Subject: Freezer box for 15 and 50 mL tubes

Hello,

We supply hospital and university laboratories. They keep samples in capped conical tubes, and we want a storage box that holds the tubes upright on the bench, in the refrigerator and at -80 °C. One box has to serve both tube sizes, one size at a time: at least 12 of the 15 mL or 8 of the 50 mL. Staff change over at room temperature, without tools and with no more than 15 N.

The 15 mL tubes are 16.9 to 17.1 mm in diameter and 120 mm long with the cap, and the caps measure up to 23.5 mm. The 50 mL tubes are 29.3 to 30 mm and 115 mm long, with caps up to 35.5 mm. The closed box goes into rack bays 133 mm wide, 133 mm deep and 145 mm high.

Samples are logged by position, so position 1 must always be in the same place. No tube may lean more than 5 degrees. With the box open, every tube should stand at least 20 mm above its walls. Pulling out one tube that drags with 2 N must not lift anything else. Whatever holds the tubes must survive a 100 N push from a hand. The caps should be visible with the box closed, and there must be somewhere to write.

Labs also use such boxes as ice baths, so it should hold 1 litre of ice and water. It gets washed with detergent, 70% ethanol and dilute bleach, and autoclaved at 121 °C.

We expect to sell 30,000 sets a year. A set, with everything needed for both tube sizes, should weigh no more than 350 g and cost us no more than €4, tooling apart.

Kind regards,
Purchasing, laboratory consumables

# The design

**One box, two tube sizes**

The rack bay fixes the outside at 133 mm square, and the longest tube fixes the height at something over 120 mm. What is open is how one box serves two tube diameters.

Two complete boxes would be simplest to use. But a tub of this size with 2.4 mm walls weighs about 125 g, and a second one would take the set past 350 g and add to the price. Holes sized for 50 mL tubes would leave a 15 mL tube loose by 13 mm. So I use one base, one lid and two interchangeable inserts.

Each insert is a flat deck with open sleeves hanging under it, and the tubes stand on the floor of the base. Sleeves running down to the floor would guide better, but they need 56 mm more length. At a 1.2 mm wall that is about 58 g on the small insert (π × 19 × 1.2 × 56 mm × 16 places × 0.9 g/cm³) and 55 g on the large one. The set would then weigh about 400 g. Short sleeves it is.

**How many tubes, and how upright**

The sleeves are 30 mm long with the deck. The top 4 mm is a flared, rounded mouth, so 26 mm guides the tube. The throats are 17.3 and 30.4 mm, which pass the thickest tubes with 0.2 and 0.4 mm to spare. Each bore widens by about 0.5 mm toward its lower end, so that its core pin draws out.

The thinnest 50 mL tube has 1.1 mm of play at the throat and 1.6 mm at the lower end. It leans (0.55 + 0.82) / 26, or 3.0 degrees. The 15 mL tube leans 1.5 degrees. With half the guided length the large tube would lean 5.4 degrees and fail.

At 3 degrees a 50 mL cap moves 2.3 mm. Three rows at 41 mm pitch leave 5.5 mm between the largest caps, so two that lean together still clear. That gives nine places.

For the 15 mL tubes I try five rows first. A leaning cap moves 1.2 mm, so the pitch must be at least 25.9 mm, and the outer caps then reach 64.8 mm from the centre. The inside of the lid is only about 61.5 mm from the centre there. Four rows fit easily. At 30.5 mm pitch they leave 7 mm between caps, and that gives sixteen places.

**Heights**

The floor's upper face is 3.9 mm above the bench: a 1.5 mm standing ring and 2.4 mm of floor. A 115 mm tube therefore tops out at 118.9 mm. With the rim at 94 mm it stands 24.9 mm proud; a 100 mm base would leave only 18.9 mm. The ice bath limits the height from below. Up to the insert's seat the tub is about 121.5 mm square and 84 mm deep, or 1.24 litres.

The lid rises 34.5 mm above the rim with a 1.5 mm top. Its ceiling is 3.1 mm above a 120 mm tube.

**Keeping position 1 in its place**

One corner of the base is cut at 45 degrees, 10 mm along each side, and the decks and lid are cut to match. Turned any other way, a square deck corner lands on the rim with about 5 mm of overlap.

**Holding the insert down, and letting it go**

The tubes stand on the floor, so their weight does nothing to hold the insert. It weighs about 60 g, and a tube dragging with 2 N would lift it. It needs a catch that a hand can still overcome at 15 N.

Separate clips add pieces. Latch windows through the walls need slides in the tool. Instead I put one small bead in the middle of each base wall, where the wall bows most easily. The wall is 1.2 mm thick above the seat and 2.4 mm below it, and the step between them is a ledge all round that carries the deck.

Each bead is 2 mm wide and overlaps the deck by 0.55 mm. Its ramps stand at 30 degrees to the wall for entry and 20 degrees for release. I estimate 2.2 N to bow each wall that far, still to be tested. With friction of 0.3 the pull is 4 × 2.2 × tan(20° + 17°), or 6.6 N, plus the insert's weight: about 7 N. Moulding scatter should spread that between 3 and 11 N. Once the deck is seated, the beads leave it 0.1 mm of lift, so the walls rest unstressed and do not creep in storage.

The deck lies on the ledge by only 0.8 mm, and a wall that bows 0.55 mm takes most of that away. A low rib down the middle of each wall adds 0.7 mm of seat exactly there. It stays about 2.5 mm clear of the large sleeves.

There is no pull tab. Finger and thumb pinch in two neighbouring holes, which takes about 12 N of pinch for a 7 N pull.

**A lid that works at -80 °C**

A moulded hinge would have to flex when the plastic is at its most brittle, and a snap lid would have the same trouble. I choose a loose lid that rests on the rim by a shoulder. A band 7.5 mm deep slips over the outside with 0.3 mm of play a side at the rim. At the front and rear the band sweeps down to 15 mm, so these aprons find the base first. The band is what reaches furthest out, 132.1 mm across, and that is why the rim is 128 mm. A frosted field of 60 × 22 mm on the front takes the writing.

**Material and moulding**

Polystyrene and polyethylene are too soft at 121 °C. Polycarbonate bears both temperatures and is clearer, but it is a third denser, costs more per kilogram and suffers from alkaline detergents. The €4 aim settles it: polypropylene for all four pieces, with a clarified grade for the lid. One material also means that they shrink alike in the cold and the fits hold.

At 30,000 sets a year every piece is injection moulded, and I shape them so that no tool needs a slide:

- **Base:** it parts at the rim and has 1 degree of draft. The beads strip off the core as the walls bow. The gate is in the middle of the floor, inside the standing ring, so nothing is trimmed.
- **Inserts:** the bores are formed by pins on the moving half. Two hot tips feed the deck from above, in sunken dimples between the holes.
- **Lid:** it parts along its edge, aprons included, and is fed in a dimple in the middle of the top. The cavity is polished except for the writing field.

There are no bought parts. To assemble, stand the base on the bench, match the cut corners, press one insert down until it clicks and lower the lid. The other insert is packed beside the box.

**Check against the brief**

- Places: met, 16 and 9.
- Rack bay: met, at most 132.1 mm across and 128.5 mm high. The box is too tall for bays made for ordinary low cryoboxes.
- Position 1: met, always at the cut corner. The places carry no numbers.
- Lean: met, 3.0 degrees at worst.
- Height above the open box: met, 24.9 mm for the shorter tube.
- Changeover under 15 N: estimated at 7 N out and 8 to 9 N in, or up to 11 and 14 N with the moulding scatter, to be tested. Frozen, the pull rises to about 20 N, so the box must warm up first.
- 2 N drag on a tube: missed for a nearly empty box. Base and insert together weigh only about 1.8 N, so a hand must hold the base. To stay flat under an outer tube, 46 mm from the centre, on a ring reaching 56 mm, they need 2 × (46 + 56) / 56, or 3.6 N, and the set about 475 g. Question to the buyer: may it weigh that, or will a hand do? The insert's own hold is estimated at 3 N or more for an even pull; a tube at a corner tilts the deck and may free it at less, to be tested. Tilting over its far edge at 62 mm, the weakest lets go at 3 × 62 / (46 + 62), or 1.7 N at the most, also a miss: the nearest bead lets go while those on the two side walls are only half way up their ramps. The beads need release ramps at more than 20 degrees to the wall, the angle to be worked out for this tilt and within the 15 N changeover.
- 100 N push: near the edge, spread over 20 mm of ledge, it bears with 100 / (20 × 0.8), or 6 MPa, which polypropylene takes. The deck's bending there, and pushes at the middle and corners, are to be tested.
- Visible caps and writing space: met. The lid is slightly milky.
- Ice bath: met, 1.24 litres to the ledge. There is no drain.
- Washing: met by the material; polypropylene resists detergent, 70% ethanol and dilute bleach.
- Autoclave: the material bears 121 °C; the fits afterwards are to be tested. The lid stays loose and nothing is stacked on top.
- -80 °C: the fits hold, but frozen polypropylene is brittle, so drops are to be tested.
- Mass: met, 290 g.
- Cost: not costed, so the €4 isn't shown; material, moulding and packing must be priced before release. One shared base, one cheap plastic, tools without slides and no bought parts all serve it.

The lid is held by its weight alone and does not seal. It keeps out dust and loose frost and lets steam in, but the box must be carried by its base.

Still missing from the model below:

- The beads' new release ramps, which hold up release.
- Any added weight: release also waits for the buyer's answer.

design.py (build123d, millimetres) builds the pieces and their assembly, and ends with product, the parts list, where each made piece names the folder of its shop programs. Its other words: bodies: what moves as one, the first standing still; joins: how the copies of a body hold; joints: a tree, each at 0 in the pose drawn; after: joints that move first; holds_by: the pair that keeps a setting, or hand, or load; loose: taken away before the rest moves; stops: copies that meet at the end of a range; order: each copy with the way it comes from, and how far; show: about six seconds of the product at work; comes_out: pulls right out; beside: lies by the product; yearly: how many are made in a year; spec: the ratings, loads, sizes and flows of such a product; turn: leaves its place by turning.

FILE: design.py
from math import acos, atan2, cos, degrees, radians, sin, sqrt, tan

from build123d import *

# All pieces
DRAFT = 1
KEY = 10  # cut corner at position 1, along each side
ROOT_R = 0.3  # at the roots of the ledge, the ring, the sleeves, the webs and the band
LEAD = 0.7  # lead-in on the sleeves' ends and in the lid's band
LEAD_ANGLE = 30  # of the sleeves' lead-in and the beads' upper ramps
DIMPLE_D, DIMPLE_H = 4, 0.5  # sinks a gate under its face
GATE_D, GATE_H = 1.2, 0.2  # what stays of each of an insert's two gates
BASE_GATE_D, LID_GATE_D = 1.9, 1.6

# Base
RIM = 128  # across the outside of the rim
BASE_H = 94
LIP = 1.2  # wall above the insert's seat
LIP_LEAD = 0.5  # lead-in for the deck
WALL = 2.4  # floor and wall below it; the step is the ledge that carries the deck
CORNER_R = 2.2
WIPE_R = 1.2  # inside corners under the ledge
FOOT, FOOT_H, FOOT_T = 112, 1.5, 1.2  # standing ring under the floor
RIB_T = 1.2  # crest of the rib in the middle of each wall, which widens the seat where the wall can bow
RIB_H, RIB_FLANK, RIB_R = 0.7, 50, 0.8  # low, so that the 50 mL sleeves pass it
BEAD_W = 2  # one snap bead over each rib, where the wall gives most and so takes up the scatter of the mouldings
BEAD_GRIP, BEAD_LAND, BEAD_PLAY = 0.55, 0.1, 0.1  # overlap with the deck, crest, gap over the deck
LEAD_OUT = 20  # lower ramp of a bead, which also centres the deck

# Inserts
DECK_DOWN = 4  # top of the deck under the rim
DECK_T = 2
DECK_PLAY = 0.35  # a side
DECK_R = 0.8
INSERT_H = 30
SLEEVE_T, SLEEVE_DRAFT = 1.2, 0.8  # wall at the lower end
BORE_DRAFT = 0.6  # the bore widens from its throat down
MOUTH_H, MOUTH_FLARE, MOUTH_R = 4, 0.7, 0.8  # the mouth narrows to the bore's throat
WEB_T, WEB_DRAFT = 1.2, 0.5  # webs between the sleeves
WEB_H, WEB_R = 26, 0.6
BORE_15, PITCH_15, ROWS_15 = 17.3, 30.5, 4  # tube 15 hole (17.2 to 17.5) at the throat
BORE_50, PITCH_50, ROWS_50 = 30.4, 41, 3

# Lift-off lid, from the shoulder that rests on the rim
LID_H = 34.5
LID_T, LID_DRAFT = 1.5, 2
LID_PLAY = 0.3  # a side
BAND_H, APRON_H = 7.5, 15
STEP_R = 1.2
FIELD_W, FIELD_H, FIELD_Z = 60, 22, 6.5  # frosted writing field
FIELD_DRAFT = 1.8  # its texture is drawn as a facet that rises from the wall at its lower edge

LID_X, LID_Y = 84.5, 54
LID_TURN, LID_ROLL, LID_TILT = 53.2, 1, 44.1
SPARE_X, SPARE_Y, SPARE_TURN = -137.5, 19.5, 18
LID_LIFT, INSERT_LIFT, TUBE_LIFT = 60, 40, 95


def slope(angle):
    return tan(radians(angle))


UP = (Align.CENTER, Align.CENTER, Align.MIN)
DOWN = (Align.CENTER, Align.CENTER, Align.MAX)
FLOOR_Z = FOOT_H + WALL
DECK_Z = BASE_H - DECK_DOWN
SEAT_Z = DECK_Z - DECK_T
SEAT = RIM - 2 * (BASE_H - SEAT_Z) * slope(DRAFT)  # outside of the base at the ledge
DECK = SEAT - 2 * (LIP + DECK_PLAY)
CREST = BEAD_PLAY + BEAD_GRIP / slope(LEAD_OUT)  # of a bead, over the deck
LEAD_H = LEAD / slope(LEAD_ANGLE)
BORE_FLARE = (INSERT_H - MOUTH_H) * slope(BORE_DRAFT)
BAND = RIM + 2 * (LID_PLAY + LID_T + APRON_H * slope(DRAFT))  # outside, at the aprons' edge
GATES_15 = [(-PITCH_15, -PITCH_15), (PITCH_15, PITCH_15)]
GATES_50 = [(-PITCH_50 / 2, -PITCH_50 / 2), (PITCH_50 / 2, PITCH_50 / 2)]


def keyed_block(size, z, height, radius, end_radius=0, angle=DRAFT):
    """A square block with the cut corner, size across at z, drafted toward its far end."""
    half, key = size / 2, KEY + (size - RIM) * (1 - sqrt(0.5))
    with BuildPart() as block:
        with BuildSketch(Plane.XY.offset(z)):
            Polygon((-half, -half), (half, -half), (half, half), (key - half, half), (-half, half - key), align=None)
        extrude(amount=height)
        draft(block.faces().filter_by(Plane.XY, reverse=True), Plane((0, 0, z), z_dir=(0, 0, height)), angle)
        fillet(block.edges().filter_by(Plane.XY, reverse=True), radius)
        if end_radius:
            fillet(block.edges().group_by(Axis.Z)[-1 if height > 0 else 0], end_radius)
    return block.part


def inside_corners(builder, low, high=None):
    """The hollow edges at the height low, or from there up to high."""
    high = low if high is None else high
    return builder.edges().filter_by(lambda edge: low - 0.01 < edge.center().Z < high + 0.01 and edge.is_interior)


def dimple(gate):
    """The dish round a gate, under z = 0."""
    with BuildPart() as dish:
        Cone(DIMPLE_D / 2 - DIMPLE_H, DIMPLE_D / 2, DIMPLE_H, align=DOWN)
        with Locations((0, 0, -DIMPLE_H)):
            Cylinder(gate / 2, GATE_H, align=UP, mode=Mode.SUBTRACT)
    return dish.part


def base_outside():
    with BuildPart() as body:
        add(keyed_block(RIM, BASE_H, FOOT_H - BASE_H, CORNER_R, CORNER_R))
        add(keyed_block(FOOT, FOOT_H, -FOOT_H, 2 * FOOT_T))
        add(keyed_block(FOOT - 2 * FOOT_T, 0, FOOT_H, FOOT_T), mode=Mode.SUBTRACT)
        fillet(inside_corners(body, FOOT_H), ROOT_R)
        with Locations((0, 0, FOOT_H)):
            Cylinder(BASE_GATE_D / 2, GATE_H, align=DOWN)  # the gate, well inside the ring's recess
    return body.part


def make_base():
    with BuildPart() as rib:
        with BuildSketch(Plane.XY.offset(SEAT_Z)) as section, Locations((SEAT / 2 - WALL, 0)):
            Rectangle(LIP, 2 * WALL + RIB_T, align=(Align.MIN, Align.CENTER))
            Trapezoid(RIB_T + 2 * RIB_H / slope(RIB_FLANK), RIB_H, RIB_FLANK, rotation=90, align=(Align.CENTER, Align.MIN))
            fillet(section.vertices().filter_by(lambda corner: abs(corner.Y) < WALL), RIB_R)
        extrude(amount=SEAT_Z - FLOOR_Z, dir=(-slope(DRAFT), 0, -1))
    with BuildPart() as bead:
        x, z, back = DECK / 2 - BEAD_GRIP, DECK_Z + CREST, RIM / 2 - LIP
        with BuildSketch(Plane.XZ):
            Polygon((x, z + BEAD_LAND), (x, z), (back, z - (back - x) / slope(LEAD_OUT)),
                    (back, z + BEAD_LAND + (back - x) / slope(LEAD_ANGLE)), align=None)
        extrude(amount=BEAD_W / 2, both=True)
    with BuildPart() as base:
        add(base_outside())
        add(keyed_block(RIM - 2 * LIP, BASE_H, SEAT_Z - BASE_H, CORNER_R - LIP, ROOT_R), mode=Mode.SUBTRACT)
        chamfer(base.faces().sort_by(Axis.Z)[-1].inner_wires().edges(), LIP_LEAD)
        add(keyed_block(SEAT - 2 * WALL, SEAT_Z, FLOOR_Z - SEAT_Z, WIPE_R, WIPE_R), mode=Mode.SUBTRACT)
        with PolarLocations(0, 4):
            add([rib.part, bead.part])
    return base.part


def insert_body(bore, pitch, rows):
    """Sleeves, webs and deck, with the bores from below up to their throats; the top of the deck is z = 0."""
    tip = bore / 2 + BORE_FLARE + SLEEVE_T
    with BuildPart() as sleeve:
        with BuildSketch(Plane.XZ):
            Polygon((0, -DECK_T), (0, -INSERT_H), (tip - LEAD, -INSERT_H), (tip, LEAD_H - INSERT_H),
                    (tip + (INSERT_H - LEAD_H - DECK_T) * slope(SLEEVE_DRAFT), -DECK_T), align=None)
        revolve(axis=Axis.Z)
    with BuildPart() as body:
        with GridLocations(pitch, pitch, rows, rows):
            add(sleeve.part, rotation=(0, 0, 45))
        with BuildSketch(Plane.XZ, Plane.YZ), Locations((0, -DECK_T)), GridLocations(pitch, 0, rows, 1):
            Trapezoid(WEB_T, WEB_H, 90 - WEB_DRAFT, rotation=180, align=(Align.CENTER, Align.MIN))
        extrude(amount=pitch * (rows - 1) / 2, both=True)
        fillet(body.edges().filter_by(lambda edge: abs(edge.length - WEB_H) < 0.1), WEB_R)
        add(keyed_block(DECK, 0, -DECK_T, DECK_R))
        underside = body.faces().filter_by(Plane.XY).group_by(Axis.Z)[-2].sort_by(SortBy.AREA)
        fillet(underside.edges() - underside[-1].outer_wire().edges(), ROOT_R)
        with Locations((0, 0, -INSERT_H)), GridLocations(pitch, pitch, rows, rows):
            Cone(bore / 2 + BORE_FLARE, bore / 2, INSERT_H - MOUTH_H, align=UP, mode=Mode.SUBTRACT)
    return body.part


def tube_insert(bore, pitch, rows, gates):
    with BuildPart() as insert:
        add(insert_body(bore, pitch, rows))
        with GridLocations(pitch, pitch, rows, rows):
            Cone(bore / 2, bore / 2 + MOUTH_FLARE, MOUTH_H, align=DOWN, mode=Mode.SUBTRACT)
        fillet(insert.faces().sort_by(Axis.Z)[-1].inner_wires().edges(), MOUTH_R)
        with Locations(gates):
            add(dimple(GATE_D), mode=Mode.SUBTRACT)
    return insert.part


def make_insert_15():
    return tube_insert(BORE_15, PITCH_15, ROWS_15, GATES_15)


def make_insert_50():
    return tube_insert(BORE_50, PITCH_50, ROWS_50, GATES_50)


def lid_room():
    """The lid's inside and all under its edge, which is straight at the sides and an arc at front and rear."""
    end = RIM / 2 - CORNER_R
    with BuildPart() as room:
        with BuildSketch(Plane.XZ):
            with BuildLine():
                ThreePointArc((-end, -BAND_H), (0, -APRON_H), (end, -BAND_H))
                Polyline((end, -BAND_H), (RIM, -BAND_H), (RIM, -RIM), (-RIM, -RIM), (-RIM, -BAND_H), (-end, -BAND_H))
            make_face()
        extrude(amount=RIM, both=True)
        add(keyed_block(BAND - 2 * LID_T, -APRON_H, APRON_H, CORNER_R, LID_PLAY))
        chamfer(inside_corners(room, -APRON_H, -BAND_H), LEAD)
        add(keyed_block(RIM - 2 * LID_T, 0, LID_H - LID_T, CORNER_R - LID_T, CORNER_R - LID_T, LID_DRAFT))
        with Locations((0, 0, LID_H - LID_T)):  # keeps the wall under the gate's dimple
            Cone(DIMPLE_D / 2, DIMPLE_D / 2 + LID_T, DIMPLE_H, align=DOWN, mode=Mode.SUBTRACT)
    return room.part


def make_lid():
    with BuildPart() as lid:
        add(keyed_block(RIM, 0, LID_H, CORNER_R, CORNER_R, LID_DRAFT))
        field = Plane((0, FIELD_Z * slope(LID_DRAFT) - RIM / 2, FIELD_Z), x_dir=(1, 0, 0), z_dir=(0, -1, slope(FIELD_DRAFT)))
        with BuildSketch(field):
            Rectangle(FIELD_W, FIELD_H, align=(Align.CENTER, Align.MIN))
        extrude(amount=-LID_T)
        add(keyed_block(BAND, -APRON_H, APRON_H + LID_T, CORNER_R + LID_T, STEP_R))
        fillet(inside_corners(lid, LID_T), ROOT_R)
        add(lid_room(), mode=Mode.SUBTRACT)
        with Locations((0, 0, LID_H)):
            add(dimple(LID_GATE_D), mode=Mode.SUBTRACT)
    return lid.part


LID_Z = BAND / 2 * sin(radians(LID_TILT)) + APRON_H * cos(radians(LID_TILT))
LID_PLACE = Pos(LID_X, LID_Y, LID_Z) * Rot(Z=-LID_TURN) * Rot(Y=-LID_ROLL) * Rot(X=-LID_TILT)
SPARE_TILT = atan2(INSERT_H - LEAD_H - DECK_T, DECK / 2 - PITCH_50 - BORE_50 / 2 - BORE_FLARE - SLEEVE_T)
SPARE_Z = DECK / 2 * sin(SPARE_TILT) + DECK_T * cos(SPARE_TILT)
SPARE_PLACE = Pos(SPARE_X, SPARE_Y, SPARE_Z) * Rot(Z=SPARE_TURN) * Rot(X=degrees(SPARE_TILT))

lean = Plane(LID_PLACE)
SWING = degrees(acos((lean.x_dir.X + lean.y_dir.Y + lean.z_dir.Z - 1) / 2))
SWING_AXIS = Vector(lean.z_dir.Y - lean.y_dir.Z, lean.x_dir.Z - lean.z_dir.X, lean.y_dir.X - lean.x_dir.Y).normalized()
way = Vector(0, 0, BASE_H) - lean.origin
SHUT = way.dot(SWING_AXIS) / SWING_AXIS.Z
chord = way - Vector(0, 0, SHUT)
SWING_AT = lean.origin + chord / 2 + SWING_AXIS.cross(chord) / (2 * slope(SWING / 2))

if __name__ == "__main__":
    assembly = Compound(children=[
        Location((0, 0, 0)) * make_base(),  # Base
        Location((0, 0, DECK_Z)) * make_insert_15(),  # Insert 15 mL
        SPARE_PLACE * make_insert_50(),  # Insert 50 mL
        LID_PLACE * make_lid(),  # Lid
    ])

PURPLE = "#501e9b plastic"
LID_GRIP = {"joint": "lid.slide", "grip": "Lid-1", "at": list(lean.from_local_coords((RIM / 2 - LID_H / 2 * slope(LID_DRAFT), 0, LID_H / 2))),
            "hold": "Base-1", "by": [["Lid-1", "Base-1"]], "source": "worked"}
INSERT_GRIP = {"joint": "insert", "grip": "Insert 15 mL-1", "hold": "Base-1", "by": [["Insert 15 mL-1", "Base-1"]], "source": "worked"}
PINCH = [(PITCH_15 - BORE_15) / 2, -PITCH_15 / 2, DECK_Z - MOUTH_H]  # finger and thumb in two neighbouring holes, at their throats
PAST = CREST + BEAD_LAND + DECK_T  # lift at which the deck leaves the beads' crests; each wall presses there with 2.2 N
CLEAR = PAST + BEAD_GRIP / slope(LEAD_ANGLE)
TUBE_GRIP = {"mate": "tube 15", "hold": "Base-1", "source": "worked"}

product = {
    "name": "Freezer storage box for 15 and 50 mL tubes",
    "yearly": 30000,
    "pieces": {
        "Base": {"folder": "base", "material": "PP", "finish": PURPLE},
        "Insert 15 mL": {"folder": "insert_15", "material": "PP", "finish": PURPLE},
        "Insert 50 mL": {"folder": "insert_50", "material": "PP", "finish": PURPLE},
        "Lid": {"folder": "lid", "material": "PP", "finish": "clear"},  # clarified PP, a little milky
    },
    "bodies": {"base": ["Base-1"], "insert": ["Insert 15 mL-1"], "lid": ["Lid-1"]},
    "joins": [["Insert 15 mL-1", "Base-1", "snap"]],  # the walls bow to let it in and out, and take either insert
    "joints": [
        {"name": "lid", "type": "turn-slide", "on": "base", "moves": "lid", "at": list(SWING_AT), "axis": [0, 0, 1],
         "about": list(SWING_AXIS), "range": {"slide": [SHUT, LID_LIFT], "turn": [0, SWING]},
         "after": {"lid.slide": LID_LIFT, "lid.turn": SWING}, "loose": True},
        # The beads hold the seated insert, and the hand only above them; the 50 mL insert moves alike in its place
        {"name": "insert", "type": "slide", "on": "base", "moves": "insert", "at": [0, 0, DECK_Z], "axis": [0, 0, 1],
         "range": [0, INSERT_LIFT], "after": {"lid.slide": LID_LIFT}, "comes_out": True, "holds_by": "hand"},
    ],
    "stops": [{"joint": "insert", "at": 0, "between": ["Insert 15 mL-1", "Base-1"]}],
    "beside": ["Insert 50 mL-1"],
    "order": [
        {"put": ["Base-1"]},
        {"put": ["Insert 15 mL-1"], "from": [0, 0, 1], "travel": INSERT_LIFT},
        {"put": ["Lid-1"], "from": [0, 0, 1], "travel": LID_LIFT},
        {"put": ["Insert 50 mL-1"], "from": [0, 0, 1], "travel": INSERT_LIFT},
    ],
    "show": [
        {"move": {"lid.slide": LID_LIFT}, "seconds": 1},
        {"move": {"insert": INSERT_LIFT}, "seconds": 1},
        {"move": {"insert": 0}, "seconds": 1},
        {"move": {"lid.turn": SWING}, "seconds": 1.5},
        {"move": {"lid.slide": SHUT}, "seconds": 1.5},
    ],
    "spec": {
        "mates": [["Insert 15 mL-1", "tube 15 hole"], ["Insert 50 mL-1", "tube 50 hole"]],
        "wetted": ["Base-1"], "meets": ["water", "ethanol", "bleach", "autoclave"], "range_c": [-80, 121], "grams": 290,
        "loads": [{"on": "Insert 15 mL-1", "newtons": 100, "way": [0, 0, -1], "at": [0, -DECK / 2 + 5, DECK_Z]},  # a thumb at the edge, for a moment
                  {"on": "Insert 15 mL-1", "newtons": 100, "way": [0, 0, -1], "at": [-DECK / 2 + 5, -DECK / 2 + 5, DECK_Z]},  # at a corner
                  {"on": "Insert 15 mL-1", "newtons": 150, "way": [0, 0, -1], "at": [0, 0, DECK_Z]}],  # a palm
        "acts": [
            {"act": "lift lid off", **LID_GRIP, "from": SHUT, "to": LID_LIFT, "curve": [[SHUT, 0.5], [LID_LIFT, 0.5]]},
            {"act": "tube from hole", **TUBE_GRIP, "from": 0, "to": TUBE_LIFT, "curve": [[0, 0.2], [TUBE_LIFT, 0.2]]},
            {"act": "pull insert out", **INSERT_GRIP, "at": PINCH, "from": 0, "to": INSERT_LIFT,
             "curve": [[0, 0.6], [BEAD_PLAY, 0.6], [CREST, 7], [CREST + BEAD_LAND, 3], [PAST, 3], [PAST + 0.1, -1], [CLEAR, 0.6], [INSERT_LIFT, 0.6]]},
            {"act": "press insert in", **INSERT_GRIP, "at": [0, 0, DECK_Z], "from": INSERT_LIFT, "to": 0,
             "curve": [[INSERT_LIFT, -0.6], [CLEAR, -0.6], [PAST, 8], [PAST - 0.1, 2], [CREST, 2], [CREST - 0.1, -1], [BEAD_PLAY, -0.6], [0, 5]]},
            {"act": "tube into hole", **TUBE_GRIP, "from": TUBE_LIFT, "to": 0, "curve": [[TUBE_LIFT, -0.2], [0, -0.2]]},
            {"act": "put lid on", **LID_GRIP, "from": LID_LIFT, "to": SHUT, "curve": [[LID_LIFT, -0.5], [SHUT, -0.5]]},
            {"act": "lift", "mate": "bench", "from": 0, "to": 50, "grip": "Base-1", "at": [RIM / 2 - BASE_H / 2 * slope(DRAFT), 0, BASE_H / 2],
             "curve": [[0, 2.4], [50, 2.4]], "source": "worked"},
        ],
    },
}
